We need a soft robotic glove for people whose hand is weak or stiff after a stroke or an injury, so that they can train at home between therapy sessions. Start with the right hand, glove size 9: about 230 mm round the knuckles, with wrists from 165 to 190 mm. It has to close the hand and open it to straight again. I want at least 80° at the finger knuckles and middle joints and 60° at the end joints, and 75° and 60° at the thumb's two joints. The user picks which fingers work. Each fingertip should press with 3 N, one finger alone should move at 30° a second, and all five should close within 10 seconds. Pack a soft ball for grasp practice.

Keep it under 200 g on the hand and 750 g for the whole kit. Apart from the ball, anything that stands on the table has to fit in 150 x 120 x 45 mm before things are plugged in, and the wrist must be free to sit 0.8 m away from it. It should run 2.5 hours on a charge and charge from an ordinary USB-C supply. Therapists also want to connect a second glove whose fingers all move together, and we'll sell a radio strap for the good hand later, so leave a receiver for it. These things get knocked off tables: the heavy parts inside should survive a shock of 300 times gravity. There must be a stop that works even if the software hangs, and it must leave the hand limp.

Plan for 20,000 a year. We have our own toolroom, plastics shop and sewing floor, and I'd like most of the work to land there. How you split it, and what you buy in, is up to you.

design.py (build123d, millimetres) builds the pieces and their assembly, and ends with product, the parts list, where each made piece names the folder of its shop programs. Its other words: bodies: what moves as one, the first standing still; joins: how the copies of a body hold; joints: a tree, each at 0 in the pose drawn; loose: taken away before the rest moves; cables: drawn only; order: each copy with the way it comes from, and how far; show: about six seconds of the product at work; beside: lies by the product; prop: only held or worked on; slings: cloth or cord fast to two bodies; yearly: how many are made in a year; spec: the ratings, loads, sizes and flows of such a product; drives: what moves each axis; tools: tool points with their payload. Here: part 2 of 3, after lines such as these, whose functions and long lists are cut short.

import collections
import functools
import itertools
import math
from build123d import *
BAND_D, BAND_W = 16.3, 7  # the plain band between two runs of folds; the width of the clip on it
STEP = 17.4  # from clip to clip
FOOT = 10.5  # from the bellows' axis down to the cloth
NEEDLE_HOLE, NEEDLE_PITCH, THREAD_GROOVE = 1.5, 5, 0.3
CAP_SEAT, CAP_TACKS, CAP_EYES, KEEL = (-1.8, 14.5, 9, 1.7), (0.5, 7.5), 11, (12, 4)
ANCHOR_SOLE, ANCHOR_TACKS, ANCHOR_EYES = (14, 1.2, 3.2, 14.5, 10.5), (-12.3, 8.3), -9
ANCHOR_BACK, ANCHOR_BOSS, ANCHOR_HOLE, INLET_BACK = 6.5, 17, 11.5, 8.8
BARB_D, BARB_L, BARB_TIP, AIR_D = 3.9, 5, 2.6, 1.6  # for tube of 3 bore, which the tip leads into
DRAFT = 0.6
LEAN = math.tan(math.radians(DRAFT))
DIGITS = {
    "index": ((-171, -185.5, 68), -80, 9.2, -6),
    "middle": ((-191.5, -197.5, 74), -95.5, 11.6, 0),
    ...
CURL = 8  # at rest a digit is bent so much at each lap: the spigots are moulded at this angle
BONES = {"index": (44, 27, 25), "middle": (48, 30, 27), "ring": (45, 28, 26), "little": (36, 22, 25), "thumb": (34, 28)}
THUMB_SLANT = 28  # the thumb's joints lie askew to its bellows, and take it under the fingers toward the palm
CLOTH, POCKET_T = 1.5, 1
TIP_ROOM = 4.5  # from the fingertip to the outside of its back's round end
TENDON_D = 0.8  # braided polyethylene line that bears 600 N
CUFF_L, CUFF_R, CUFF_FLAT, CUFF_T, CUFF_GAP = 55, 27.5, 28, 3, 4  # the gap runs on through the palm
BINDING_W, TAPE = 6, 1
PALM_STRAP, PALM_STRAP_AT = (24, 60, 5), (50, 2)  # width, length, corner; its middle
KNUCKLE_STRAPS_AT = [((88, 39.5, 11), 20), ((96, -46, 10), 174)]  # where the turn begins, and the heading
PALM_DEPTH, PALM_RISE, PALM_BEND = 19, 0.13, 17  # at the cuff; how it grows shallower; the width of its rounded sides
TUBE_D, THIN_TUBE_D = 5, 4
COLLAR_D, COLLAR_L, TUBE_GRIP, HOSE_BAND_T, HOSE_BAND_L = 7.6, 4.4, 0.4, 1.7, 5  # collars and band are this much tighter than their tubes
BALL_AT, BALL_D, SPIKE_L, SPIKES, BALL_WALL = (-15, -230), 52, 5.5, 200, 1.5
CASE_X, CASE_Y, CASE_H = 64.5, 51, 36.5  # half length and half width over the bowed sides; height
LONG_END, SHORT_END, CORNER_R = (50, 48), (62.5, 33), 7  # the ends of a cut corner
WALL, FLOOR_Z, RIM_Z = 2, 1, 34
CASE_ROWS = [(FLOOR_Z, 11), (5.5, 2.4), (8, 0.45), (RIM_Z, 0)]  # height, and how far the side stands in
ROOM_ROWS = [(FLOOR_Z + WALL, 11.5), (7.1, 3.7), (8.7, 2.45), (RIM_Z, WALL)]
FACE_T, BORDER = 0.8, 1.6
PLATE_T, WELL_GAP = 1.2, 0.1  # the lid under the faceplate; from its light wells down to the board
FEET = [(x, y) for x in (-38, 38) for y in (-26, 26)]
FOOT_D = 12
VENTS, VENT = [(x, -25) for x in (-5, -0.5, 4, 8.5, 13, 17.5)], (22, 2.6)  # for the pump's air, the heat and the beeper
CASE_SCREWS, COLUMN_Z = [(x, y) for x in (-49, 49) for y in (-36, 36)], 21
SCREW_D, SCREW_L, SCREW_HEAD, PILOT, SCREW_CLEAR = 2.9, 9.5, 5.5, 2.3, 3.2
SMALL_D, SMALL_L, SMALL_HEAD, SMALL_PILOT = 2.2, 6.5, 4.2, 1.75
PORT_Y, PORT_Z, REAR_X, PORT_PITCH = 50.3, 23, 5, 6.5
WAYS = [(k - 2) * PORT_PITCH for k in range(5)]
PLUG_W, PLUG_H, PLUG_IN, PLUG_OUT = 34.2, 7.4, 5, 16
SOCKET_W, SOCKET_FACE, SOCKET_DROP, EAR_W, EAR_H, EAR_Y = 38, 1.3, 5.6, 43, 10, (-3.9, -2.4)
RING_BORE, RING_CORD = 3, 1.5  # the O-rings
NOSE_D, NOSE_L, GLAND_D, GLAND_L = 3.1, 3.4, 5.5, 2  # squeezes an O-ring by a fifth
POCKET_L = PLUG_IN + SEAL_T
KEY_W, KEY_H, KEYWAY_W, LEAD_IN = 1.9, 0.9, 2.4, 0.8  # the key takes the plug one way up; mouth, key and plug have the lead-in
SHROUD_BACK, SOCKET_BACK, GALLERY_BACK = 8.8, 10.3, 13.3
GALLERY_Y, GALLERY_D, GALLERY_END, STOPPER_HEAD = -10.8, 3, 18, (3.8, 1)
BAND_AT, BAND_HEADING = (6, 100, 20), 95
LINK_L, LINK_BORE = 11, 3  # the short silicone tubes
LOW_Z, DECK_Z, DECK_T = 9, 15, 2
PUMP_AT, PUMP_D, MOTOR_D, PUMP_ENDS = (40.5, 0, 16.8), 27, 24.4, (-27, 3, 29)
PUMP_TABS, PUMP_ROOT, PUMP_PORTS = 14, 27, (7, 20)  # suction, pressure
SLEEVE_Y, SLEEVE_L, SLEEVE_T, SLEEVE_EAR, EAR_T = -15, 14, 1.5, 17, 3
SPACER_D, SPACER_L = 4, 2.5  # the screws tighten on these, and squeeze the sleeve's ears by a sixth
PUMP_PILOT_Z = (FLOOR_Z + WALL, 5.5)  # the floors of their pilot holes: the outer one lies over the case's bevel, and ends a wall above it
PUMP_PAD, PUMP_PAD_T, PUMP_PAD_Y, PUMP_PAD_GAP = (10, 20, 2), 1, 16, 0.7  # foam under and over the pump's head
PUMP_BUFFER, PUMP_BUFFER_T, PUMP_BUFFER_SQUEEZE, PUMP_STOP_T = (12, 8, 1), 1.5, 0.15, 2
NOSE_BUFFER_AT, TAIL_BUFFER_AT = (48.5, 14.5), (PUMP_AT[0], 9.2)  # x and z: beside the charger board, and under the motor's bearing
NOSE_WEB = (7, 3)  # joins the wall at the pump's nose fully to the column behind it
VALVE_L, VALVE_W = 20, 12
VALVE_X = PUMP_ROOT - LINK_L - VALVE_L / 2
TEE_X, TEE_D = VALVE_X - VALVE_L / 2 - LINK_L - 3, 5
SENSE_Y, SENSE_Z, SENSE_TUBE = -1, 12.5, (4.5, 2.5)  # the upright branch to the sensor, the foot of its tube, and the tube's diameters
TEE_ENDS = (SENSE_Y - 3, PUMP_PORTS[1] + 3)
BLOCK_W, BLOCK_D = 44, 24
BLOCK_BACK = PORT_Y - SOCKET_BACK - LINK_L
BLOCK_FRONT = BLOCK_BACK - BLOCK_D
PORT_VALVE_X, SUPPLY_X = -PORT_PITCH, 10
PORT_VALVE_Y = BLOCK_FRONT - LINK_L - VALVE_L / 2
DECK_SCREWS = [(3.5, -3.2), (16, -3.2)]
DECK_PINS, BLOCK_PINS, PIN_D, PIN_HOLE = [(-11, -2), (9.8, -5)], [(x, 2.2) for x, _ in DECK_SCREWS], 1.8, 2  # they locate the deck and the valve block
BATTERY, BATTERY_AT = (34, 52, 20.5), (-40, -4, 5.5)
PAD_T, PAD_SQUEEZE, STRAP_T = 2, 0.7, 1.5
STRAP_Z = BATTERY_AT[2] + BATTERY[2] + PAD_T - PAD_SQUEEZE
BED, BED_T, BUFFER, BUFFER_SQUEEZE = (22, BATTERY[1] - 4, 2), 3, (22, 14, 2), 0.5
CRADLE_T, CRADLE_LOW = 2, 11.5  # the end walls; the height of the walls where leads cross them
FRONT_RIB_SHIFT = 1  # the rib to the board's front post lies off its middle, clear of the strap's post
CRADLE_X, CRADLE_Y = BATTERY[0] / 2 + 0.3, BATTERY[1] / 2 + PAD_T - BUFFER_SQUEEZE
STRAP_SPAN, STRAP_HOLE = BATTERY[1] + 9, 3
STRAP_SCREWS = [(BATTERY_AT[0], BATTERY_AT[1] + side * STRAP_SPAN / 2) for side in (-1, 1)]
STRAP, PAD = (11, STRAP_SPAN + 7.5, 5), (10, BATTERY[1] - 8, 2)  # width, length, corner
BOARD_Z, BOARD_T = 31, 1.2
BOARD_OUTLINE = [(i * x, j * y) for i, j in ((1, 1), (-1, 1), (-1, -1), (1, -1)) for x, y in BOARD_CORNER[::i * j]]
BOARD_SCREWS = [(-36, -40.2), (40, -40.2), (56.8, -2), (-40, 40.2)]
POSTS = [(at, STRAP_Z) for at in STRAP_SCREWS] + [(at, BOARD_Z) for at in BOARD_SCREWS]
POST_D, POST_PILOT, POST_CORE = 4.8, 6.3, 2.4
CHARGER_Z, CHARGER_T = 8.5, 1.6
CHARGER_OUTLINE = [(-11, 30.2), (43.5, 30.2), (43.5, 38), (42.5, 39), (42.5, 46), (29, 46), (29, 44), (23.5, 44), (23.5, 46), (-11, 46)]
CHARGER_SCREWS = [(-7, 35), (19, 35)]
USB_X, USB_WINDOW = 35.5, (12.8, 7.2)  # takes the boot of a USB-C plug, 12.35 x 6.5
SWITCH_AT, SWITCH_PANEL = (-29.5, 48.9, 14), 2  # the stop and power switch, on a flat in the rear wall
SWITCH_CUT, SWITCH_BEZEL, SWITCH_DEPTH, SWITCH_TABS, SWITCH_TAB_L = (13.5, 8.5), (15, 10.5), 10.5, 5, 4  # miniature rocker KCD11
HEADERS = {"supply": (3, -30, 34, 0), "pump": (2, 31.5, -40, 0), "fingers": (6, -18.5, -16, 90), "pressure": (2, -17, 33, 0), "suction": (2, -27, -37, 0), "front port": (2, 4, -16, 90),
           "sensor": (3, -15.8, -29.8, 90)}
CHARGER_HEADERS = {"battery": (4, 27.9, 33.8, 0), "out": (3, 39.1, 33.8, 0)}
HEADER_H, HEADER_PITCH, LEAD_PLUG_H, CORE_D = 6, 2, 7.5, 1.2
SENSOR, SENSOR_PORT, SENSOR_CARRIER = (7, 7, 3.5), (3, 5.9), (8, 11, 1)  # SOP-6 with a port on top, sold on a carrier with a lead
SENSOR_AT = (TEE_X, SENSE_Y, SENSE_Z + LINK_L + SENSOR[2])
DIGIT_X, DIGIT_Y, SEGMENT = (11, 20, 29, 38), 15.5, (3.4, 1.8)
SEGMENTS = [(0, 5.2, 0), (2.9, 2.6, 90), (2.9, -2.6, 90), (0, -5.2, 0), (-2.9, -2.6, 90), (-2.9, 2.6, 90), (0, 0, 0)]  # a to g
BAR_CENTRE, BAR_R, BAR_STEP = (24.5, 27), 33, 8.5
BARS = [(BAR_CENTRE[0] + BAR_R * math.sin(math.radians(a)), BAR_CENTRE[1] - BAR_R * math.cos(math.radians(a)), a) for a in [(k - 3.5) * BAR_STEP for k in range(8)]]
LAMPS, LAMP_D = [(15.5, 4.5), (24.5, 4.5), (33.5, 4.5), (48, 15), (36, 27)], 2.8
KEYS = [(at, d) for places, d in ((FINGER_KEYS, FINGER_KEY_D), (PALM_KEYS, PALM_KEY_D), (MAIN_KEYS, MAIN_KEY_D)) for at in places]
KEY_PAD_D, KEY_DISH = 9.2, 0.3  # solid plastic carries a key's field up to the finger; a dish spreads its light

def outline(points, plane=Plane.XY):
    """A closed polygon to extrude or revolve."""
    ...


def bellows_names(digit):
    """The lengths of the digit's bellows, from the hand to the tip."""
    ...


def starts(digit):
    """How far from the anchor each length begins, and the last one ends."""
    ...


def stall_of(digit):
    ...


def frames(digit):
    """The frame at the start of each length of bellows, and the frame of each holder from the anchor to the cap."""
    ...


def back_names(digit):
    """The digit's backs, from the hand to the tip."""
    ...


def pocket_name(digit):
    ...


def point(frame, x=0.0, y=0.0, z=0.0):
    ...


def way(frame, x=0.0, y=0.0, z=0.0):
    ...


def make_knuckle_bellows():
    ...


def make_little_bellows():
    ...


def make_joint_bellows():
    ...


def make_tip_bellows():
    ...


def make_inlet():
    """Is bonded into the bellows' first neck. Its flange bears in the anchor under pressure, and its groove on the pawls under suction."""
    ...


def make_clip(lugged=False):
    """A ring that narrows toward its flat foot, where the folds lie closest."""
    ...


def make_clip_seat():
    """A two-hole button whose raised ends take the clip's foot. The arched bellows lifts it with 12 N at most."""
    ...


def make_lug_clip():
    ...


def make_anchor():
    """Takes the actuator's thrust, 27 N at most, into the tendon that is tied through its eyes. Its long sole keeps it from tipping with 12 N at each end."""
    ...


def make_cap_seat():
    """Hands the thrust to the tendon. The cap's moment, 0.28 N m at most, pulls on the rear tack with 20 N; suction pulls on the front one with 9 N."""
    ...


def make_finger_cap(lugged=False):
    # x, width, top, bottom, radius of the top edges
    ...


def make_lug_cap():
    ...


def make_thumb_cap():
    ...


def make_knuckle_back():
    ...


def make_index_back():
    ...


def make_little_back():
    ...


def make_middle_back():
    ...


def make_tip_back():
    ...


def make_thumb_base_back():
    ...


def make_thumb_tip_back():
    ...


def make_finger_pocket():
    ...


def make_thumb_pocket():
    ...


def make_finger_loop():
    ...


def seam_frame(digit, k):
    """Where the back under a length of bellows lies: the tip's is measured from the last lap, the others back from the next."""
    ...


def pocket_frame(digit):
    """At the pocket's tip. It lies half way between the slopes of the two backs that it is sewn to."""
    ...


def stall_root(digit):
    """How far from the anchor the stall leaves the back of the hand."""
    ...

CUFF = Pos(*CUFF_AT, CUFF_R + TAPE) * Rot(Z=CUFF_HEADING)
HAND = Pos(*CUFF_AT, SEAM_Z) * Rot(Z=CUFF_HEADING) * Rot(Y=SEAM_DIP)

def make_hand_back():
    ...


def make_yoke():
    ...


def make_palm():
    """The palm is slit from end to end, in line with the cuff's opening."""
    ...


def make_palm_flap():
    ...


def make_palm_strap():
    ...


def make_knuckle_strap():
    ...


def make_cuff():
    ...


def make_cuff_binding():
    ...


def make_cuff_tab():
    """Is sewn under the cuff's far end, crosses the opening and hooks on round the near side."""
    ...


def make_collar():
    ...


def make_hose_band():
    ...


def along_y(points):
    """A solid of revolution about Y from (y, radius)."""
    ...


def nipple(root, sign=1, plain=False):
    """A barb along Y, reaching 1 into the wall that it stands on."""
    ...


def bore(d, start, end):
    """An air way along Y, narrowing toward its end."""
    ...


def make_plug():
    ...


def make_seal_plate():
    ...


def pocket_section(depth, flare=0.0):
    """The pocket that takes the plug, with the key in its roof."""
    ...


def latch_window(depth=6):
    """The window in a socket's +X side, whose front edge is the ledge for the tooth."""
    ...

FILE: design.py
def socket(back):
    """The face, ears, shroud and body of a hose socket, with the glands for the plug's noses."""
    with BuildPart() as part:
        with Locations((0, 0, -SOCKET_DROP)):
            Box(SOCKET_W, SOCKET_FACE, SOCKET_DROP + RIM_Z - PORT_Z, align=(Align.CENTER, Align.MAX, Align.MIN))
        Box(SOCKET_W, -EAR_Y[1], 2 * SOCKET_DROP, align=(Align.CENTER, Align.MAX, Align.CENTER))
        with Locations((0, sum(EAR_Y) / 2, 0)):
            Box(EAR_W, EAR_Y[1] - EAR_Y[0], EAR_H)
        with BuildSketch(Plane.XZ):
            Rectangle(SOCKET_W - 0.2, 2 * SOCKET_DROP - 0.2)
        extrude(amount=SHROUD_BACK, taper=DRAFT)
        with BuildSketch(Plane.XZ.offset(SHROUD_BACK)):
            RectangleRounded(4 * PORT_PITCH + 6.4, 6.4, 1)
        extrude(amount=back - SHROUD_BACK, taper=DRAFT)
        extrude(pocket_section(LEAD_IN), POCKET_L - LEAD_IN, taper=DRAFT, mode=Mode.SUBTRACT)
        loft([pocket_section(0, LEAD_IN), pocket_section(LEAD_IN)], mode=Mode.SUBTRACT)
        add([latch_window(), latch_window().rotate(Axis.Y, 180)], mode=Mode.SUBTRACT)
        with Locations([(x, 0) for x in WAYS]):
            r, floor, end = GLAND_D / 2, -POCKET_L - GLAND_L, -PLUG_IN - NOSE_L - 0.2
            add(along_y([(-POCKET_L, 0), (-POCKET_L, r + 0.3), (-POCKET_L - 0.4, r), (floor, r), (floor, NOSE_D / 2 + 0.15), (end, NOSE_D / 2 + 0.12), (end, 0)]), mode=Mode.SUBTRACT)
        # the lower corners lead into the notch in the wall
        with BuildSketch(Plane.XZ):
            with Locations([(side * SOCKET_W / 2, -SOCKET_DROP) for side in (-1, 1)]):
                RegularPolygon(LEAD_IN, 4)
        extrude(amount=SHROUD_BACK, mode=Mode.SUBTRACT)
    return part.part


def make_rear_socket():
    with BuildPart() as part:
        add(socket(SOCKET_BACK))
        with Locations([(x, 0) for x in WAYS]):
            add(nipple(-SOCKET_BACK, -1, plain=True))
            add(bore(AIR_D, -PLUG_IN, -SOCKET_BACK - BARB_L), mode=Mode.SUBTRACT)
    return part.part


def gallery(past=0.0):
    """The cross way of the front socket, open at one end for its stopper."""
    r, blind = GALLERY_D / 2, WAYS[0] - 1.4
    return outline([(blind, 0), (blind, r - 0.3), (GALLERY_END - 2.8, r), (GALLERY_END + past, r), (GALLERY_END + past, 0)], Plane.XY.shift_origin((0, GALLERY_Y, 0)))


def make_front_socket():
    """The port for a second glove, whose five fingers work together."""
    with BuildPart() as part:
        add(socket(GALLERY_BACK))
        with BuildSketch(Plane.XZ.offset(SHROUD_BACK)):
            with Locations((GALLERY_END - 1.4, 0)):
                Rectangle(2.8, 5.6)
        extrude(amount=GALLERY_BACK - SHROUD_BACK, taper=DRAFT)
        with Locations([(x, 0) for x in WAYS]):
            add(bore(AIR_D, -PLUG_IN, GALLERY_Y), mode=Mode.SUBTRACT)
        with Locations((PORT_VALVE_X * -1, 0)):
            add(nipple(-GALLERY_BACK, -1, plain=True))
            add(bore(AIR_D, -GALLERY_BACK - BARB_L, GALLERY_Y), mode=Mode.SUBTRACT)
        revolve(gallery(), Axis((0, GALLERY_Y, 0), (1, 0, 0)), mode=Mode.SUBTRACT)
    return part.part


def make_gallery_stopper():
    (head, thick), r = STOPPER_HEAD, GALLERY_D / 2 - 0.05
    with BuildPart() as part:
        revolve(outline([(-2.6, 0), (-2.6, r - 0.3), (-2.3, r), (0, r), (0, head / 2), (thick, head / 2), (thick, 0)]), Axis.X)
    return part.part


def make_ball():
    """The spikes are spread evenly by the golden angle, the first pointing down."""
    radius = BALL_D / 2 - SPIKE_L
    with BuildPart() as part:
        Sphere(radius)
        ways = [Rot(Z=k * 137.5) * Rot(Y=math.degrees(math.acos((2 * k + 1) / SPIKES - 1)) if k else 180) for k in range(SPIKES)]
        with Locations([w * Pos(Z=radius - 0.5) for w in ways]):
            Cone(1.9, 0.7, SPIKE_L + 0.5, align=(Align.CENTER, Align.CENTER, Align.MIN))
        Sphere(radius - BALL_WALL, mode=Mode.SUBTRACT)
    return part.part


# ================================================================ case pieces
def case_plan(z, inset):
    """The case's outline, with bowed sides and cut corners, standing in by inset."""
    (ax, ay), (bx, by) = (LONG_END[0] - 0.4 * inset, LONG_END[1] - 0.97 * inset), (SHORT_END[0] - 0.98 * inset, SHORT_END[1] - 0.4 * inset)
    with BuildSketch(Plane.XY.offset(z)) as sketch:
        with BuildLine():
            for s in (1, -1):
                ThreePointArc((-s * ax, s * ay), (0, s * (CASE_Y - inset)), (s * ax, s * ay))
                Line((s * ax, s * ay), (s * bx, s * by))
                ThreePointArc((s * bx, s * by), (s * (CASE_X - inset), 0), (s * bx, -s * by))
                Line((s * bx, -s * by), (s * ax, -s * ay))
        make_face()
        fillet(sketch.vertices(), max(CORNER_R - inset, 3))
    return sketch.sketch


@functools.cache
def case_body(*rows):
    with BuildPart() as part:
        loft([case_plan(*row) for row in rows], ruled=True)
    return part.part


def mid_wall():
    return case_body(*[((a[0] + b[0]) / 2, (a[1] + b[1]) / 2) for a, b in zip(CASE_ROWS, ROOM_ROWS)])


def cone(d, start, end, lean=-LEAN):
    """A boss or a cored hole along Z, d across at its start and drafted toward its end."""
    with BuildPart() as part:
        revolve(outline([(0, start), (d / 2, start), (d / 2 + abs(end - start) * lean, end), (0, end)], Plane.XZ), Axis.Z)
    return part.part


def pin(d, root, tip):
    """A pin or spigot along Z, with a lead-in."""
    lead = math.copysign(0.7, tip - root)
    with BuildPart() as part:
        revolve(outline([(0, root), (d / 2, root), (d / 2 - abs(tip - root) * LEAN, tip - lead), (d / 2 - 0.5, tip), (0, tip)], Plane.XZ), Axis.Z)
    return part.part


def pilot(d, mouth, floor):
    """A screw's pilot hole along Z, with a lead-in."""
    sign = math.copysign(1, floor - mouth)
    with BuildPart() as part:
        revolve(outline([(0, mouth), (d / 2 + 0.3, mouth), (d / 2, mouth + 0.3 * sign), (d / 2 - abs(floor - mouth) * LEAN * 0.9, floor), (0, floor)], Plane.XZ), Axis.Z)
    return part.part


def rib(x, y, length, width, top, root=FLOOR_Z + WALL / 4):
    """A drafted rib or block, length x width at its top."""
    with BuildPart() as part:
        with BuildSketch(Plane.XY.offset(top)):
            with Locations((x, y)):
                Rectangle(length, width)
        extrude(amount=root - top, taper=-DRAFT)
    return part.part


REAR_PORT = Pos(REAR_X, PORT_Y, PORT_Z)
FRONT_PORT = Pos(0, -PORT_Y, PORT_Z) * Rot(Z=180)
PUMP_SCREWS = [(PUMP_AT[0] + side * SLEEVE_EAR, SLEEVE_Y) for side in (-1, 1)]
PUMP_PAD_Z = (PUMP_AT[2] - PUMP_D / 2 - PUMP_PAD_GAP, BOARD_Z - PUMP_PAD_T)
PUMP_STOPS = (PUMP_ENDS[0] - PUMP_BUFFER_T + PUMP_BUFFER_SQUEEZE, PUMP_ENDS[2] + PUMP_BUFFER_T - PUMP_BUFFER_SQUEEZE)
USB_Z = CHARGER_Z + CHARGER_T + 1.65


def usb_window(depth=10):
    with BuildPart() as part:
        with BuildSketch(Plane.XZ.offset(-CHARGER_OUTLINE[-1][1] - 0.2)):
            with Locations((USB_X, USB_Z)):
                RectangleRounded(*USB_WINDOW, 2.5)
        extrude(amount=-depth, taper=-1)
    return part.part


def switch_window(depth=10):
    """The flat seat for the switch's bezel, and its cut-out."""
    with BuildPart() as part:
        seat = Plane(SWITCH_AT, x_dir=(1, 0, 0), z_dir=(0, 1, 0))
        with BuildSketch(seat):
            RectangleRounded(*(size + 1 for size in SWITCH_BEZEL), 0.5)
        extrude(amount=depth, taper=-1)
        with BuildSketch(seat):
            Rectangle(*SWITCH_CUT)
        extrude(amount=-SWITCH_PANEL - 0.3)
    return part.part


def cradle():
    """The walls round the battery. Ribs tie them to the case's side, its columns and its posts."""
    (x, y, _), column, side_t = BATTERY_AT, CASE_SCREWS[1], 1.6
    left, right, front, rear = x - CRADLE_X, x + CRADLE_X, y - CRADLE_Y, y + CRADLE_Y
    front_post, rear_post = (BOARD_SCREWS[0][0] + FRONT_RIB_SHIFT, BOARD_SCREWS[0][1]), BOARD_SCREWS[-1]
    # from x, to x, from y, to y, top
    walls = [(column[0], right + side_t, front - CRADLE_T, front, COLUMN_Z - 0.5), (left, x + BUFFER[0] / 2, rear, rear + CRADLE_T, COLUMN_Z - 0.5),
             (-CASE_X, x, rear + 0.4, rear + 1.6, COLUMN_Z - 1),
             (x, right + side_t, rear, rear + CRADLE_T, CRADLE_LOW), (right, right + side_t, front, rear, CRADLE_LOW), (right, right + side_t, front, y - 10, COLUMN_Z - 0.5),
             (left - side_t, left, y - 16, y + 22, COLUMN_Z - 4), *((-CASE_X, left, y + dy, y + dy + 1.2, COLUMN_Z - 4) for dy in (-16, 2.4, 20.8)),
             *((at[0] - 0.6, at[0] + 0.6, start, at[1], top) for at, start, top in ((column, rear + 1, COLUMN_Z - 1), (rear_post, rear + 1, 15), (front_post, front - 1, COLUMN_Z - 1)))]
    return [rib((x0 + x1) / 2, (y0 + y1) / 2, x1 - x0, abs(y1 - y0), top) for x0, x1, y0, y1, top in walls]


def pump_stops():
    """The walls at the pump's ends. Ribs behind them take a knock into the floor, the case's wall and its column."""
    (nose_x, _), (tail_x, tail_z), (length, width, _) = NOSE_BUFFER_AT, TAIL_BUFFER_AT, PUMP_BUFFER
    (tail, nose), nose_top, tail_top = PUMP_STOPS, COLUMN_Z - 0.3, tail_z + width / 2 + 0.1
    return [rib(nose_x + 1, nose + PUMP_STOP_T / 2, width + 2.6, PUMP_STOP_T, nose_top), rib(CASE_SCREWS[-1][0], nose + (PUMP_STOP_T + NOSE_WEB[1]) / 2, *NOSE_WEB, nose_top),
            rib(tail_x, tail - PUMP_STOP_T / 2, length + 1, PUMP_STOP_T, tail_top), *(rib(tail_x + dx, tail - 1 - reach / 2, 1.2, reach, tail_top) for dx, reach in ((-5.6, 20), (-0.5, 9), (5.6, 4)))]


def socket_notch(out=3):
    """The gap in the wall that a socket drops into."""
    half, top = SOCKET_W / 2 + 0.1, RIM_Z - PORT_Z + 1
    with BuildPart() as part:
        side = [(half - LEAD_IN, -SOCKET_DROP), (half, LEAD_IN - SOCKET_DROP), (half + 0.2, top)]
        extrude(outline(side + [(-x, z) for x, z in side[::-1]], Plane.XZ.offset(3)), 3 + out, dir=(0, 1, 0))
    return part.part


def ear_lead_in():
    """Flares the top of the guides that take a socket's ears."""
    with BuildPart() as part:
        with BuildSketch(Plane.XY.offset(EAR_H / 2 - 1.5)):
            with Locations((0, sum(EAR_Y) / 2)):
                Rectangle(EAR_W, EAR_Y[1] - EAR_Y[0])
        extrude(amount=2, taper=-30)
    return part.part


def make_base():
    floor = FLOOR_Z + WALL
    bosses = [*(([at], 5.8, PILOT, PUMP_AT[2] - EAR_T, bottom) for at, bottom in zip(PUMP_SCREWS, PUMP_PILOT_Z)),
              (DECK_SCREWS, 5.8, PILOT, DECK_Z, floor), (CHARGER_SCREWS, 4.6, SMALL_PILOT, CHARGER_Z, 2.8),
              *(([at], POST_D, SMALL_PILOT, top, top - POST_PILOT) for at, top in POSTS)]
    with BuildPart() as fittings:
        with Locations(CASE_SCREWS):
            add(cone(8.8, COLUMN_Z, FLOOR_Z, LEAN))
        for places, d, _, top, _ in bosses:
            with Locations(places):
                add(cone(d, top, FLOOR_Z, LEAN))
        # cradle of the two direction valves
        for y, side in zip(PUMP_PORTS, (-1, 1)):
            add(rib(VALVE_X + 1, y + side * (VALVE_W / 2 + 0.85), 6, 1.2, DECK_Z if side > 0 else floor + 3))
        for side in (-1, 1):
            add(rib(VALVE_X + side * (VALVE_L / 2 + 0.8), sum(PUMP_PORTS) / 2, 1.2, 22, floor + 2.5))
        add(cradle() + pump_stops())
        add(rib(SWITCH_AT[0], SWITCH_AT[1], SWITCH_BEZEL[0] + 2, 2 * SWITCH_PANEL, SWITCH_AT[2] + SWITCH_BEZEL[1] / 2 + 1))
        with Locations(DECK_PINS):
            add([cone(PIN_D + 1.4, DECK_Z, FLOOR_Z, LEAN), pin(PIN_D, DECK_Z, DECK_Z + DECK_T + 0.5)])
        # rests under the sensor's branch and under the USB socket
        add(rib(TEE_X, SENSE_Y, 4, 1.2, LOW_Z - TEE_D / 2))
        add(rib(USB_X, 41, 1.2, 8, CHARGER_Z))
        # guides that take the sockets' ears
        for port in (REAR_PORT, FRONT_PORT):
            for side in (-1, 1):
                add(port * Pos(Z=-PORT_Z) * rib(side * (EAR_W / 2 - 0.9), EAR_Y[0] - 0.95, 2.4, 1.2, PORT_Z + 5))
                add(port * Pos(Z=-PORT_Z) * rib(side * (EAR_W / 2 + 0.9), -3.2, 1.2, 4.4, PORT_Z + 5))
            add(port * ear_lead_in(), mode=Mode.SUBTRACT)
        add(mid_wall(), mode=Mode.INTERSECT)
    with BuildPart() as part:
        add(case_body(*CASE_ROWS))
        add(case_body(*ROOM_ROWS), mode=Mode.SUBTRACT)
        add(fittings.part)
        with Locations(CASE_SCREWS):
            add(cone(SCREW_HEAD + 0.6, COLUMN_Z - WALL, 0, LEAN), mode=Mode.SUBTRACT)
            add(cone(SCREW_CLEAR, COLUMN_Z - WALL - 1, COLUMN_Z, 0), mode=Mode.SUBTRACT)
        for at, top in POSTS:
            with Locations(at):
                add(cone(POST_CORE, top - POST_PILOT - 1.5, 0, LEAN), mode=Mode.SUBTRACT)
        with Locations((PUMP_AT[0], PUMP_PAD_Y, PUMP_PAD_Z[0])):
            Box(PUMP_PAD[0] + 2, PUMP_PAD[1] + 8, 1, align=(Align.CENTER, Align.CENTER, Align.MIN), mode=Mode.SUBTRACT)
        for places, _, d, top, bottom in bosses:
            with Locations(places):
                add(pilot(d, top, bottom), mode=Mode.SUBTRACT)
        for port in (REAR_PORT, FRONT_PORT):
            add(port * socket_notch(), mode=Mode.SUBTRACT)
        with BuildSketch():
            with Locations(VENTS):
                SlotOverall(*VENT, rotation=90)
        extrude(amount=floor + 1, mode=Mode.SUBTRACT)
        add([usb_window(), switch_window()], mode=Mode.SUBTRACT)
    return part.part


LIP, LIP_Z = (WALL + 0.15, WALL + 1.45), BOARD_Z - 1.5  # how far the lid's lip stands in, outside and inside; its lower edge
FACE_Z = CASE_H - FACE_T


def windows():
    """One window over each lamp of the panel."""
    with BuildSketch() as sketch:
        with Locations([Pos(x + dx, DIGIT_Y + dy) * Rot(Z=a) for x in DIGIT_X for dx, dy, a in SEGMENTS] + [Pos(x, y) * Rot(Z=a) for x, y, a in BARS]):
            SlotOverall(*SEGMENT)
        with Locations(LAMPS + [at for at, _ in KEYS]):
            Circle(LAMP_D / 2)
    return sketch.sketch


def wells(rim=1.1):
    """The blocks round the windows, which keep each lamp's light to itself."""
    with BuildSketch() as sketch:
        with Locations((sum(DIGIT_X) / 4, DIGIT_Y)):
            RectangleRounded(DIGIT_X[-1] - DIGIT_X[0] + 2 * SEGMENTS[1][0] + SEGMENT[1] + 2 * rim, 2 * SEGMENTS[0][1] + SEGMENT[1] + 2 * rim, 1)
        with BuildLine():
            CenterArc(BAR_CENTRE, BAR_R, -90 - 3.5 * BAR_STEP - 2, 7 * BAR_STEP + 4)
        SlotArc(sketch.pending_edges[0], SEGMENT[1] + 2 * rim + 0.2)
        with Locations(LAMPS):
            Circle(LAMP_D / 2 + rim)
        with Locations([at for at, _ in KEYS]):
            Circle(KEY_PAD_D / 2)
    return sketch.sketch


def make_lid():
    under, well = FACE_Z - PLATE_T, BOARD_Z + BOARD_T + WELL_GAP
    with BuildPart() as part:
        add(case_body((RIM_Z, 0), (CASE_H - 0.5, 0.03), (CASE_H, 0.5)))
        add(case_body((LIP_Z, LIP[0] + 0.1), (RIM_Z, LIP[0])))
        add(case_body((LIP_Z, LIP[1] - 0.05), (under, LIP[1] + 0.05)), mode=Mode.SUBTRACT)
        add(case_body((FACE_Z, BORDER), (CASE_H, BORDER)), mode=Mode.SUBTRACT)
        with Locations(CASE_SCREWS):
            add(cone(5.8, COLUMN_Z, under, LEAN))
            add(pilot(PILOT, COLUMN_Z, under - 0.5), mode=Mode.SUBTRACT)
        extrude(wells().moved(Pos(Z=well)), under - well, dir=(0, 0, 1))
        extrude(windows().moved(Pos(Z=well)), FACE_Z - well, dir=(0, 0, 1), mode=Mode.SUBTRACT)
        with BuildSketch(Plane.XY.offset(FACE_Z)):
            for at, d in KEYS:
                with Locations(at):
                    Circle(d / 2)
        extrude(amount=-KEY_DISH, mode=Mode.SUBTRACT)
    return part.part


def make_faceplate():
    with BuildPart() as part:
        extrude(case_plan(0, BORDER + 0.3), FACE_T)
    return part.part


def make_foot():
    with BuildPart() as part:
        Cylinder(FOOT_D / 2, FLOOR_Z, align=(Align.CENTER, Align.CENTER, Align.MIN))
    return part.part


# ================================================================ pieces inside the controller
def make_pump_sleeve():
    r = MOTOR_D / 2 + SLEEVE_T
    with BuildPart() as part:
        Cylinder(r, SLEEVE_L, rotation=(90, 0, 0))
        with BuildSketch(Plane.XY.offset(-EAR_T)):
            SlotCenterToCenter(2 * SLEEVE_EAR, 7)
            with GridLocations(2 * SLEEVE_EAR, 1, 2, 1):
                Circle(SPACER_D / 2 - 0.1, mode=Mode.SUBTRACT)
        extrude(amount=EAR_T)
        Cylinder(MOTOR_D / 2 - 0.3, SLEEVE_L, rotation=(90, 0, 0), mode=Mode.SUBTRACT)
    return part.part


def make_line_tee():
    """Joins the two direction valves, the relief valve, the supply tube and the sensor."""
    start, end = TEE_ENDS
    with BuildPart() as part:
        add(along_y([(start, 0), (start, TEE_D / 2), (end, TEE_D / 2), (end, 0)]))
        add(nipple(start, -1))
        add(nipple(end))
        with Locations((0, SENSE_Y)):
            rise = SENSE_Z - LOW_Z
            add(cone(SENSE_TUBE[0], 0, rise))
            add(pin(SENSE_TUBE[1] + 0.8, rise, rise + BARB_L))
            add(cone(1.3, rise + BARB_L, 0), mode=Mode.SUBTRACT)
        with Locations([Pos(Y=y) * Rot(Z=-90) for y in PUMP_PORTS]):
            add(along_y([(0, 0), (0, TEE_D / 2 - 0.2), (3, TEE_D / 2 - 0.2), (3, 0)]))
            add(nipple(3))
            add(bore(AIR_D, 3 + BARB_L, 0), mode=Mode.SUBTRACT)
        for mouth in (start - BARB_L, end + BARB_L):
            add(bore(AIR_D + 0.15, mouth, (start + end) / 2), mode=Mode.SUBTRACT)
    return part.part


def tube(outside, inside):
    with BuildPart() as part:
        with BuildSketch(Plane.XZ):
            Circle(outside / 2)
            Circle(inside / 2, mode=Mode.SUBTRACT)
        extrude(amount=-LINK_L)
    return part.part


def make_link_tube():
    return tube(TUBE_D, LINK_BORE)


def make_sensor_tube():
    return tube(*SENSE_TUBE)


def make_valve_deck():
    """Lies on the direction valves and holds them down; it carries the valve block and the valve of the front port."""
    right, tongue = REAR_X + BLOCK_W / 2 - 2, PORT_VALVE_X - VALVE_W / 2 - 2
    front = PORT_VALVE_Y - VALVE_L / 2
    with BuildPart() as part:
        with BuildSketch() as plan:
            Polygon((tongue, front), (PORT_VALVE_X + VALVE_W / 2 + 2, front), (PORT_VALVE_X + VALVE_W / 2 + 2, -8), (20, -8), (20, 2), (right, 2), (right, BLOCK_BACK), (tongue, BLOCK_BACK), align=None)
            fillet(plan.vertices(), 1)
            with Locations(DECK_SCREWS):
                Circle(SCREW_CLEAR / 2, mode=Mode.SUBTRACT)
            with Locations(DECK_PINS):
                Circle(PIN_HOLE / 2, mode=Mode.SUBTRACT)
        extrude(amount=DECK_T)
        with Locations(BLOCK_PINS):
            add(pin(PIN_D, DECK_T, DECK_T + 2.2))
        # cheeks that locate the valve
        with BuildSketch(Plane.XY.offset(DECK_T)):
            with Locations([(PORT_VALVE_X + side * (VALVE_W / 2 + 0.6), PORT_VALVE_Y - 2) for side in (-1, 1)]):
                Rectangle(1.2, 12)
        extrude(amount=3, taper=DRAFT)
    return part.part


def make_battery_strap():
    with BuildPart() as part:
        with BuildSketch():
            RectangleRounded(*STRAP)
            with GridLocations(1, STRAP_SPAN, 1, 2):
                Circle(STRAP_HOLE / 2, mode=Mode.SUBTRACT)
        extrude(amount=STRAP_T)
    return part.part


def flat_cut(plan, thickness):
    with BuildPart() as part:
        with BuildSketch():
            RectangleRounded(*plan)
        extrude(amount=thickness)
    return part.part


def make_battery_pad():
    return flat_cut(PAD, PAD_T)


def make_battery_bed():
    return flat_cut(BED, BED_T)


def make_battery_buffer():
    return flat_cut(BUFFER, PAD_T)


def make_pump_pad():
    return flat_cut(PUMP_PAD, PUMP_PAD_T)


def make_pump_buffer():
    return flat_cut(PUMP_BUFFER, PUMP_BUFFER_T)


def board(points, thickness, holes):
    with BuildPart() as part:
        with BuildSketch():
            Polygon(*points, align=None)
            with Locations(holes):
                Circle(BOARD_HOLE / 2, mode=Mode.SUBTRACT)
        extrude(amount=thickness)
    return part.part


BOARD_HOLE = 2.4


def make_control_board():
    return board(BOARD_OUTLINE, BOARD_T, BOARD_SCREWS)


def make_charger_board():
    return board(CHARGER_OUTLINE, CHARGER_T, CHARGER_SCREWS)


# ================================================================ bought parts
def make_pump():
    """About the motor's axis; the ports leave the head at the side."""
    tail, joint, nose = PUMP_ENDS
    with BuildPart() as part:
        add(along_y([(tail - 2, 0), (tail - 2, 3.2), (tail, 3.2), (tail, MOTOR_D / 2 - 0.8), (tail + 0.8, MOTOR_D / 2), (joint, MOTOR_D / 2), (joint, PUMP_D / 2),
                     *[(y + dy, PUMP_D / 2 - dr) for y in (13, 23) for dy, dr in ((-0.3, 0), (0, 0.3), (0.3, 0))], (nose - 1, PUMP_D / 2), (nose, PUMP_D / 2 - 1), (nose, 0)]))
        with Locations([(side * PUMP_TABS / 2, tail, 0) for side in (-1, 1)]):
            Box(0.4, 5, 2)
        with Locations([Pos(0, y, LOW_Z - PUMP_AT[2]) * Rot(Z=90) for y in PUMP_PORTS]):
            root = PUMP_AT[0] - PUMP_ROOT
            add(along_y([(4, 0), (4, 3), (root, 3), (root, 0)]))
            add(nipple(root))
            add(bore(AIR_D, root + BARB_L, 6), mode=Mode.SUBTRACT)
    return part.part


def make_valve():
    """Along Y, with the coil in its frame. On, it joins its two ports; off, it shuts the port at -Y and opens the one at +Y to the vent beside it."""
    with BuildPart() as part:
        Box(VALVE_W, VALVE_L, VALVE_W)
        with Locations((0, -2, 0)):
            Box(VALVE_W, 12, VALVE_W - 2, mode=Mode.SUBTRACT)
            Cylinder(VALVE_W / 2 - 0.5, 12, rotation=(90, 0, 0))
        for side in (1, -1):
            add(nipple(side * VALVE_L / 2, side))
        Cylinder(AIR_D / 2 - 0.1, VALVE_L + 2 * BARB_L, rotation=(90, 0, 0), mode=Mode.SUBTRACT)
        with Locations((VALVE_W / 2, 7, 0)):
            Cylinder(0.8, 4, rotation=(0, 90, 0), mode=Mode.SUBTRACT)
    return part.part


def make_valve_block():
    """About the middle of its back face: five coils between the gallery and the outlet bar."""
    with BuildPart() as part:
        with Locations((0, -2.5, 0), (0, 2.5 - BLOCK_D, 0)):
            Box(BLOCK_W, 5, VALVE_W)
        with Locations((0, -BLOCK_D / 2, 0)):
            with GridLocations(8.6, 1, 5, 1):
                Box(7.8, BLOCK_D - 10, VALVE_W - 1.5)
        with BuildSketch(Plane.XY.offset(-VALVE_W / 2)):
            with Locations([(x - REAR_X, y - BLOCK_BACK) for x, y in DECK_SCREWS]):
                with Locations((0, 3)):
                    RectangleRounded(6, 12.6, 2)
                Circle(SCREW_CLEAR / 2, mode=Mode.SUBTRACT)
            with Locations([(x - REAR_X, y - BLOCK_BACK) for x, y in BLOCK_PINS]):
                Circle(PIN_HOLE / 2, mode=Mode.SUBTRACT)
        extrude(amount=1.5)
        with Locations([(x, 0) for x in WAYS]):
            add(nipple(0))
            add(bore(AIR_D, BARB_L, -4), mode=Mode.SUBTRACT)
        with Locations([(x - REAR_X, 0) for x in (PORT_VALVE_X, SUPPLY_X)]):
            add(nipple(-BLOCK_D, -1))
            add(bore(AIR_D, -BLOCK_D - BARB_L, 2.5 - BLOCK_D), mode=Mode.SUBTRACT)
        with Locations((0, 2.5 - BLOCK_D, 0)):
            Cylinder(1.3, BLOCK_W - 4, rotation=(0, 90, 0), mode=Mode.SUBTRACT)
    return part.part


def make_relief_valve():
    with BuildPart() as part:
        add(along_y([(0, 0), (0, 3.5), (7, 3.5), (8, 2.5), (8, 0)]))
        add(nipple(0, -1))
        add(bore(AIR_D, -BARB_L, 2), mode=Mode.SUBTRACT)
        add(bore(1.5, 8, 5), mode=Mode.SUBTRACT)
    return part.part


def make_battery():
    with BuildPart() as part:
        Box(*BATTERY, align=(Align.CENTER, Align.CENTER, Align.MIN))
        fillet(part.edges().filter_by(Axis.Y), 3)
    return part.part

def make_sensor():
    """Hangs under its carrier, port downward."""
    with BuildPart() as part:
        Box(*SENSOR_CARRIER, align=(Align.CENTER, Align.CENTER, Align.MIN))
        Box(*SENSOR, align=(Align.CENTER, Align.CENTER, Align.MAX))
        with GridLocations(2.54, 1, 3, 1):
            Box(0.8, 10.3, 0.3, align=(Align.CENTER, Align.CENTER, Align.MAX))
        with Locations((0, 0, -SENSOR[2])):
            add(pin(SENSOR_PORT[0], 0, -SENSOR_PORT[1]))
            add(cone(1, -SENSOR_PORT[1], 0, 0), mode=Mode.SUBTRACT)
    return part.part


def make_switch():
    """About the middle of its cut-out, with Y out of the wall. A sprung wing at each end catches behind the panel."""
    (width, height), (bezel_w, bezel_h) = (size - 0.2 for size in SWITCH_CUT), SWITCH_BEZEL
    with BuildPart() as part:
        Box(bezel_w, 1.5, bezel_h, align=(Align.CENTER, Align.MIN, Align.CENTER))
        chamfer(part.edges().group_by(Axis.Y)[-1], 0.6)
        extrude(outline([(-5, 1), (5, 1), (5, 1.9), (0, 2.6), (-4.5, 4.6)]), 3.2, both=True)
        Box(width, SWITCH_DEPTH, height, align=(Align.CENTER, Align.MAX, Align.CENTER))
        for side in (-1, 1):
            extrude(outline([(side * width / 2, -7), (side * (width / 2 + 0.6), -SWITCH_PANEL - 0.15), (side * width / 2, -SWITCH_PANEL - 0.15)]), 2, both=True)
            with Locations((side * SWITCH_TABS / 2, -SWITCH_DEPTH - SWITCH_TAB_L / 2)):
                Box(0.5, SWITCH_TAB_L, 2.8)
    return part.part


def header(ways):
    """JST PH, top entry, with the slot for the plug's key."""
    with BuildPart() as part:
        Box(2 * ways + 3.9, 4.5, HEADER_H, align=(Align.CENTER, Align.CENTER, Align.MIN))
        with Locations((0, 0, 1.2)):
            Box(2 * ways + 2.7, 3.3, HEADER_H, align=(Align.CENTER, Align.CENTER, Align.MIN), mode=Mode.SUBTRACT)
        with Locations((0, 2, 2)):
            Box(2 * ways - 1.6, 1, HEADER_H, align=(Align.CENTER, Align.CENTER, Align.MIN), mode=Mode.SUBTRACT)
    return part.part


def lead_plug(ways):
    """JST PH housing, where it sits in its header."""
    with BuildPart() as part:
        with Locations((0, 0, 1.2)):
            Box(2 * ways + 2.6, 3.34, LEAD_PLUG_H - 1.2, align=(Align.CENTER, Align.CENTER, Align.MIN))
        with Locations((0, 1.8, 2.4)):
            Box(2 * ways - 2, 0.8, LEAD_PLUG_H - 2.4, align=(Align.CENTER, Align.CENTER, Align.MIN))
    return part.part


def tapping_screw(d, length, head):
    with BuildPart() as part:
        revolve(outline([(0, -length), (0.1 * d, -length), (d / 2, 0.8 * d - length), (d / 2, 0), (head / 2, 0), (head / 2, 0.45 * d), (0.32 * head, 0.83 * d), (0, 0.83 * d)], Plane.XZ), Axis.Z)
        with Locations([Pos(Z=0.83 * d) * Rot(Z=a) for a in (0, 90)]):
            Box(0.5 * head, 0.2 * d, 0.8 * d, mode=Mode.SUBTRACT)
    return part.part


def make_screw():
    return tapping_screw(SCREW_D, SCREW_L, SCREW_HEAD)


def make_small_screw():
    return tapping_screw(SMALL_D, SMALL_L, SMALL_HEAD)


def make_o_ring():
    with BuildPart() as part:
        Torus((RING_BORE + RING_CORD) / 2, RING_CORD / 2)
    return part.part


def make_spacer():
    with BuildPart() as part:
        with BuildSketch():
            Circle(SPACER_D / 2)
            Circle(SCREW_D / 2 + 0.1, mode=Mode.SUBTRACT)
        extrude(amount=SPACER_L)
    return part.part


# ================================================================ where the copies lie
PLACES = collections.defaultdict(list)


def put(piece, place):
    """Notes a copy's place and gives its name."""
    PLACES[piece].append(place)
    return f"{piece}-{len(PLACES[piece])}"


def chain(digit):
    """The copies of one digit, from the hand to the tip."""
    runs, holders = frames(digit)
    clips, lugged = len(holders) - 2, 2 if digit == "little" else 0
    kinds = ["Anchor"] + ["Clip"] * (clips - lugged) + ["Lug clip"] * lugged + [{"thumb": "Thumb cap", "little": "Lug cap"}.get(digit, "Finger cap")]
    return {"inlet": put("Inlet", holders[0]), "holders": [put(*pair) for pair in zip(kinds, holders)], "bellows": [put(*pair) for pair in zip(bellows_names(digit), runs)],
            "seats": {n: put("Clip seat" if n <= clips else "Cap seat", place) for n, place in enumerate(holders) if n},
            "backs": [put(name, seam_frame(digit, k)) for k, name in enumerate(back_names(digit))], "pocket": put(pocket_name(digit), pocket_frame(digit)),
            "loops": [] if digit in ("little", "thumb") else [put("Finger loop", seam_frame(digit, 0))]}


CHAINS = {digit: chain(digit) for digit in DIGITS}
ALONG_X, FLIP = Rot(Z=-90), Rot(Y=180)
PORTS = (REAR_PORT, FRONT_PORT)
PUMP_LINKS = [put("Link tube", Pos(PUMP_ROOT - LINK_L, y, LOW_Z) * ALONG_X) for y in PUMP_PORTS]
TEE_LINKS = [put("Link tube", Pos(TEE_X + 3, y, LOW_Z) * ALONG_X) for y in PUMP_PORTS]
RELIEF_LINK = put("Link tube", Pos(TEE_X, TEE_ENDS[1], LOW_Z))
FINGER_LINKS = [put("Link tube", Pos(REAR_X + x, BLOCK_BACK, PORT_Z)) for x in WAYS]
PORT_LINKS = [put("Link tube", Pos(PORT_VALVE_X, y, PORT_Z)) for y in (BLOCK_FRONT - LINK_L, PORT_VALVE_Y - VALVE_L / 2 - LINK_L)]
O_RINGS = [[put("O-ring", port * Pos(x, -POCKET_L - GLAND_L + RING_CORD / 2, 0) * Rot(X=90)) for x in WAYS] for port in PORTS]
SCREWS = {job: [put("Screw", Pos(x, y, z) * turn) for x, y in places] for job, places, z, turn in [
    ("pump", PUMP_SCREWS, PUMP_AT[2] - EAR_T + SPACER_L, Rot()), ("deck", DECK_SCREWS, DECK_Z + DECK_T + 1.5, Rot()), ("case", CASE_SCREWS, COLUMN_Z - WALL, FLIP)]}
SMALL_SCREWS = {job: [put("Small screw", Pos(x, y, z)) for x, y in places] for job, places, z in [
    ("charger", CHARGER_SCREWS, CHARGER_Z + CHARGER_T), ("strap", STRAP_SCREWS, STRAP_Z + STRAP_T), ("control", BOARD_SCREWS, BOARD_Z + BOARD_T)]}
# A header has pin 1, with the red core, at -X and its slot at +Y. Under a board it is turned over about its row of pins, as its footprint is.
SOCKETS = {**{job: (ways, Pos(x, y, BOARD_Z) * Rot(Z=turn) * Rot(X=180)) for job, (ways, x, y, turn) in HEADERS.items()},
           **{job: (ways, Pos(x, y, CHARGER_Z + CHARGER_T) * Rot(Z=turn)) for job, (ways, x, y, turn) in CHARGER_HEADERS.items()}}
HEADER = {job: put(f"Header {ways} way", place) for job, (ways, place) in SOCKETS.items()}
LEAD_PLUG = {job: put(f"Lead plug {ways} way", place) for job, (ways, place) in SOCKETS.items()}
# Where each finger's tube passes over the cuff, and its heading there.
COLLARS = {"index": ((-163, -83, 68), 84), "middle": ((-180, -111, 70), 80), "ring": ((-196, -106, 72), 75), "little": ((-199, -60, 67), 62)}
COLLAR = {digit: put("Collar", Pos(at) * Rot(Z=heading)) for digit, (at, heading) in COLLARS.items()}
BAND = Pos(BAND_AT) * Rot(Z=BAND_HEADING)


def copies(piece, shape):
    return [place * shape for place in PLACES[piece]]


if __name__ == "__main__":
    assembly = Compound(children=[
        Pos() * make_base(),  # Base-1
        Pos() * make_lid(),  # Lid-1
        Pos(Z=FACE_Z) * make_faceplate(),  # Faceplate-1
        *[Pos(x, y) * foot_pad for foot_pad in [make_foot()] for x, y in FEET],  # Foot
        Pos(Z=BOARD_Z) * make_control_board(),  # Control board-1
        Pos(Z=CHARGER_Z) * make_charger_board(),  # Charger board-1
        Pos(SENSOR_AT) * make_sensor(),  # Pressure sensor-1
        *copies("Header 2 way", header(2)),  # Header 2 way
        *copies("Header 3 way", header(3)),  # Header 3 way
        *copies("Header 4 way", header(4)),  # Header 4 way
        *copies("Header 6 way", header(6)),  # Header 6 way
        *copies("Lead plug 2 way", lead_plug(2)),  # Lead plug 2 way
        *copies("Lead plug 3 way", lead_plug(3)),  # Lead plug 3 way
        *copies("Lead plug 4 way", lead_plug(4)),  # Lead plug 4 way
        *copies("Lead plug 6 way", lead_plug(6)),  # Lead plug 6 way
        Pos(BATTERY_AT) * make_battery(),  # Battery-1
        Pos(*BATTERY_AT[:2], FLOOR_Z + WALL) * make_battery_bed(),  # Battery bed-1
        *[Pos(*BATTERY_AT[:2], COLUMN_Z - 1 - BUFFER[1] / 2) * Rot(Z=turn) * Pos(Y=CRADLE_Y) * Rot(X=90) * foam for foam in [make_battery_buffer()] for turn in (0, 180)],  # Battery buffer
        Pos(SWITCH_AT) * make_switch(),  # Stop switch-1
        Pos(*BATTERY_AT[:2], STRAP_Z - PAD_T) * make_battery_pad(),  # Battery pad-1
        Pos(*BATTERY_AT[:2], STRAP_Z) * make_battery_strap(),  # Battery strap-1
        Pos(PUMP_AT) * make_pump(),  # Pump-1
        Pos(PUMP_AT[0], SLEEVE_Y, PUMP_AT[2]) * make_pump_sleeve(),  # Pump sleeve-1
        *[Pos(x, y, PUMP_AT[2] - EAR_T) * spacer for spacer in [make_spacer()] for x, y in PUMP_SCREWS],  # Spacer
        *[Pos(PUMP_AT[0], PUMP_PAD_Y, z) * foam for foam in [make_pump_pad()] for z in PUMP_PAD_Z],  # Pump pad
        Pos(TAIL_BUFFER_AT[0], PUMP_STOPS[0], TAIL_BUFFER_AT[1]) * Rot(X=-90) * make_pump_buffer(),  # Pump buffer-1
        Pos(NOSE_BUFFER_AT[0], PUMP_STOPS[1], NOSE_BUFFER_AT[1]) * Rot(X=90) * Rot(Z=90) * make_pump_buffer(),  # Pump buffer-2
        *[Pos(VALVE_X, y, LOW_Z) * Rot(Z=-90) * Rot(Y=turn) * make_valve() for y, turn in zip(PUMP_PORTS, (0, 180))],  # Valve
        Pos(PORT_VALVE_X, PORT_VALVE_Y, PORT_Z) * Rot(Z=180) * make_valve(),  # Valve-3
        Pos(TEE_X, 0, LOW_Z) * make_line_tee(),  # Line tee-1
        Pos(TEE_X, TEE_ENDS[1] + LINK_L, LOW_Z) * make_relief_valve(),  # Relief valve-1
        Pos(Z=DECK_Z) * make_valve_deck(),  # Valve deck-1
        Pos(REAR_X, BLOCK_BACK, PORT_Z) * make_valve_block(),  # Valve block-1
        *copies("Link tube", make_link_tube()),  # Link tube
        Pos(TEE_X, SENSE_Y, SENSE_Z) * Rot(X=90) * make_sensor_tube(),  # Sensor tube-1
        REAR_PORT * make_rear_socket(),  # Rear socket-1
        FRONT_PORT * make_front_socket(),  # Front socket-1
        FRONT_PORT * Pos(GALLERY_END, GALLERY_Y) * make_gallery_stopper(),  # Gallery stopper-1
        *[port * plug for plug in [make_plug()] for port in PORTS],  # Plug
        *[port * Pos(Y=-PLUG_IN) * Rot(X=90) * plate for plate in [make_seal_plate()] for port in PORTS],  # Seal plate
        *copies("O-ring", make_o_ring()),  # O-ring
        *copies("Screw", make_screw()),  # Screw
        *copies("Small screw", make_small_screw()),  # Small screw
        BAND * make_hose_band(),  # Hose band-1
        *copies("Collar", make_collar()),  # Collar
        HAND * make_hand_back(),  # Hand back-1
        HAND * make_yoke(),  # Yoke-1
        HAND * make_palm(),  # Palm-1
        HAND * make_palm_flap(),  # Palm flap-1
        HAND * Pos(Z=-PALM_DEPTH) * Rot(Y=-math.degrees(math.atan(PALM_RISE))) * Pos(*PALM_STRAP_AT, -TAPE) * make_palm_strap(),  # Palm strap-1
        *[HAND * Pos(at) * Rot(Z=heading) * strap for strap in [make_knuckle_strap()] for at, heading in KNUCKLE_STRAPS_AT],  # Knuckle strap
        CUFF * make_cuff(),  # Cuff-1
        *[CUFF * Pos(X=x) * binding for binding in [make_cuff_binding()] for x in (0, BINDING_W - CUFF_L)],  # Cuff binding
        CUFF * Pos(X=-CUFF_L / 2) * make_cuff_tab(),  # Cuff tab-1
        *copies("Knuckle back", make_knuckle_back()),  # Knuckle back
        *copies("Index back", make_index_back()),  # Index back
        *copies("Little back", make_little_back()),  # Little back
        *copies("Middle back", make_middle_back()),  # Middle back
        *copies("Tip back", make_tip_back()),  # Tip back
        *copies("Thumb base back", make_thumb_base_back()),  # Thumb base back
        *copies("Thumb tip back", make_thumb_tip_back()),  # Thumb tip back
        *copies("Finger pocket", make_finger_pocket()),  # Finger pocket
        *copies("Thumb pocket", make_thumb_pocket()),  # Thumb pocket
        *copies("Finger loop", make_finger_loop()),  # Finger loop
        *copies("Clip seat", make_clip_seat()),  # Clip seat
        *copies("Cap seat", make_cap_seat()),  # Cap seat
        *copies("Inlet", make_inlet()),  # Inlet
        *copies("Knuckle bellows", make_knuckle_bellows()),  # Knuckle bellows
        *copies("Little bellows", make_little_bellows()),  # Little bellows
        *copies("Joint bellows", make_joint_bellows()),  # Joint bellows
        *copies("Tip bellows", make_tip_bellows()),  # Tip bellows
        *copies("Anchor", make_anchor()),  # Anchor
        *copies("Clip", make_clip()),  # Clip
        *copies("Lug clip", make_lug_clip()),  # Lug clip
        *copies("Finger cap", make_finger_cap()),  # Finger cap
        *copies("Lug cap", make_lug_cap()),  # Lug cap
        *copies("Thumb cap", make_thumb_cap()),  # Thumb cap
        Pos(*BALL_AT, BALL_D / 2) * make_ball(),  # Ball-1
    ])

# ================================================================ axes
# 120 kPa on a bellows' mean bore of 15 give 21 N. The tendon takes the pull from the cap straight back to the anchor. It runs level with the wearer's joints,
# 20 under the bellows; where it rises to the anchor, 17.5 are left over a straight knuckle. The relief valve opens at 150 kPa.
# The knit stretches all the way from anchor to cap, so that all runs of a digit share its stroke. A fist of 250 degrees lengthens the back by 38:
# between its lapped seams that is 36% (thumb 38%, little finger 44%), of the 60% that it has.
# The bellows grows by 79: 2 a fold (little finger 2.3), of the 4.2 that a free fold grows. The folds' skin is then strained by 34 to 38% at 4 MPa,
# an eighth of what the TPU bears, and springs back as rubber does.
# The rating is the torque of a straight finger; the folds' own spring leaves 0.33 N m in a full fist (little finger 0.31)
WORK_BAR, RELIEF_BAR, MEAN_BORE, JOINT_LEVER, LEAST_LEVER = 1.2, 1.5, 15, 20, 17.5
TORQUE_PER_BAR = 0.1 * math.pi / 4 * MEAN_BORE ** 2 * LEAST_LEVER / 1000
# From straight: stretched back by suction, and curled by pressure.
KNUCKLE_RANGES = {"thumb": (-16, 86), "index": (-16, 90), "middle": (-17, 95), "ring": (-16, 89), "little": (-17, 89)}
JOINT_RANGES = [(-5, 90), (-5, 70)]  # the middle and the end joint
RAISED = 110  # the wearer lifts the glove off the table


def joint_names(digit):
    return [f"{digit} {name}" for name in (("base", "end joint") if digit == "thumb" else ("knuckle", "middle joint", "end joint"))]


def link_names(digit):
    return ["hand"] + [f"{digit} {name}" for name in (("root", "tip") if digit == "thumb" else ("root", "shank", "tip"))]


def joint_place(digit, k):
    """How far from the anchor, along the bellows, the wearer's joint lies. At each lap the bellows runs round the outside of the curl."""
    stall, bones = stall_of(digit), BONES[digit][k:]
    return starts(digit)[-1] + stall[4] - TIP_ROOM - sum(bones) - (len(bones) - 1) * (FOOT + stall[1]) * math.radians(CURL)


def link_at(digit, place):
    """The link that carries what lies so far from the anchor. A clip right over a joint goes with the outer bone, unless it covers a lap."""
    return link_names(digit)[sum(place > max(joint_place(digit, k) - BAND_W / 2, starts(digit)[k]) for k in range(len(BONES[digit])))]


def hinge(digit, k):
    run, links = frames(digit)[0][k], link_names(digit)
    low, high = JOINT_RANGES[-1 if digit == "thumb" else k - 1] if k else KNUCKLE_RANGES[digit]
    # The glove has no pins: the stall folds along its seams, at the wearer's joint.
    return {"name": joint_names(digit)[k], "type": "hinge", "on": links[k], "moves": links[k + 1],
            "at": point(run, joint_place(digit, k) - starts(digit)[k], 0, -FOOT - stall_of(digit)[1]), "axis": way(run * Rot(X=THUMB_SLANT if digit == "thumb" else 0), y=1),
            "range": [low - CURL, high - CURL], "flexes": CHAINS[digit]["backs"][k], "after": {"raise": RAISED}}


def carried(digit, k):
    """The copies on one link, of which link 0 is the hand: its holders with their seats, the bellows that starts on it and the cloth that ends on it."""
    parts, last = CHAINS[digit], len(BONES[digit])
    holders = [name for n, name in [*enumerate(parts["holders"]), *parts["seats"].items()] if link_at(digit, n * STEP) == link_names(digit)[k]]
    cloth = [*enumerate(parts["backs"], 1), *enumerate(parts["loops"], 1), (last, parts["pocket"])]
    return holders + parts["bellows"][k:k + 1] + [name for link, name in cloth if link == k]


JOINTS = [(digit, k) for digit in DIGITS for k in range(len(BONES[digit]))]


def pose(**closed):
    """Every joint's angle, with the named digits closed by so much of a grip."""
    return {joint_names(digit)[k]: closed.get(digit, 0) * ((15, 20) if digit == "thumb" else (42, 55, 32))[k] for digit, k in JOINTS}


# ================================================================ tubes and leads
def cable(d, finish, stops):
    """A smooth run through stops (body, point) or (body, point, direction)."""
    points = [Vector(stop[1]) for stop in stops]
    through = []
    for k, stop in enumerate(stops):
        legs = [(b - a).normalized() for a, b in zip(points[max(k - 1, 0):k + 1], points[max(k - 1, 0) + 1:k + 2])]
        through.append([stop[0], points[k], Vector(stop[2]).normalized() if len(stop) > 2 else sum(legs, Vector()).normalized()])
    return {"d": d, "finish": finish, "through": through}


def lane(route, side, up):
    """One tube's points beside and above the middle line of its bundle."""
    points = [Vector(p) for p in route]
    across = [Vector(0, 0, 1).cross(points[min(k + 1, len(points) - 1)] - points[max(k - 1, 0)]).normalized() for k in range(len(points))]
    return [("controller", p + a * side + Vector(0, 0, up)) for p, a in zip(points, across)]


# The hose lies in a loop: three tubes go round it one way and two the other, then all five run to the plug.
NEAR_LOOP = [(-166, 36, 18), (-149, 86, 4), (-125, 130, 3), (-122, 185, 3), (-155, 220, 3), (-197, 208, 3), (-226, 168, 3), (-240, 125, 3), (-243, 92, 3), (-264, 80, 3)]
FAR_LOOP = [(-175, 44, 33), (-170, 102, 25), (-165, 160, 18), (-146, 194, 14), (-119, 181, 13), (-116, 134, 13), (-143, 96, 13), (-190, 74, 3), (-232, 72, 3)]
RETURN = [(-286, 96, 3), (-274, 133, 3), (-231, 176, 7), (-183, 211, 12), (-117, 230, 12), (-55, 228, 10), (-16, 203, 6), (1, 148, 12)]
LANES = {"thumb": (-5, 0), "index": (-2.5, 4.4), "middle": (0, 0), "ring": (2.5, 4.4), "little": (5, 0)}


def finger_tube(digit):
    inlet, place = frames(digit)[1][0], list(LANES).index(digit)
    stops = [("hand", point(inlet, -INLET_BACK - 0.5), way(inlet, -1))]
    if digit == "thumb":  # under the cuff
        r = CUFF_R - CUFF_T - TUBE_D / 2 - 0.4
        stops += [("hand", point(CUFF, -3, CUFF_FLAT / 2 + r, 1), way(CUFF, -1, -0.3)), ("hand", point(CUFF, -CUFF_L, CUFF_FLAT / 2 - 3, r - 3), way(CUFF, -1, -0.3, 0.1))]
    else:
        collar = PLACES["Collar"][list(COLLARS).index(digit)]
        stops += [("hand", point(collar, x), way(collar, 1)) for x in (-COLLAR_L / 2 - 1, COLLAR_L / 2 + 1)]
    stops += lane((FAR_LOOP if digit in ("ring", "little") else NEAR_LOOP) + RETURN, *LANES[digit])
    stops += [("controller", point(BAND, 0, (place - 2) * TUBE_D), way(BAND, -1)), ("controller", point(REAR_PORT, -WAYS[place], PLUG_OUT + 0.5), way(REAR_PORT, y=-1))]
    return cable(TUBE_D, "black plastic", stops)


def there_and_back(stations):
    """Stops along one side of a digit and, mirrored, back along the other, from (link, frame, point, direction)."""
    return [(link, point(frame, x, side * y, z), way(frame, side * dx, dy, side * dz)) for side in (1, -1) for link, frame, (x, y, z), (dx, dy, dz) in stations[::side]]


def seam_stations(digit, end, y):
    """The places beside the clips, level with the wearer's joints, from the stall's root to so far from the anchor."""
    return [(link_at(digit, n * STEP), place, (0, y, -FOOT - stall_of(digit)[1]), (1, 0, 0)) for n, place in enumerate(frames(digit)[1]) if stall_root(digit) < n * STEP < end]


def tendon(digit):
    """One closed loop from the anchor's eyes, where it is knotted, through the cloth, along both seams inside the stall and through the eyes of the cap's seat."""
    (width, depth, *_), (anchor, *_, cap), tip = stall_of(digit), frames(digit)[1], link_names(digit)[-1]
    eye, side, under, r = NEEDLE_PITCH / 2, width / 2 - CLOTH - TENDON_D / 2, -FOOT - CLOTH - TENDON_D / 2, TENDON_D / 2
    return cable(TENDON_D, "black fabric", there_and_back([
        ("hand", anchor, (ANCHOR_EYES, 0, ANCHOR_SOLE[1] + r + 0.2 - FOOT), (0, 1, 0)), ("hand", anchor, (ANCHOR_EYES, eye, r - FOOT), DOWN), ("hand", anchor, (ANCHOR_EYES + 2.5, eye, under), (1, 0, 0)),
        ("hand", anchor, (ANCHOR_SOLE[4], eye + 1, under), (1, 0.1, 0)), *seam_stations(digit, starts(digit)[-1] - 1, side),
        (tip, cap, (-4, side, -FOOT - depth), (1, 0, 0)), (tip, cap, (CAP_EYES - 4.5, side - 2, under - 3), (1, -1, 1)),
        *((tip, cap, (CAP_EYES, eye, z - FOOT), UP) for z in (-r, r + 0.2)), (tip, cap, (CAP_EYES, eye - TENDON_D, CAP_SEAT[3] - r + 0.1 - FOOT), (0, -1, 0))]))
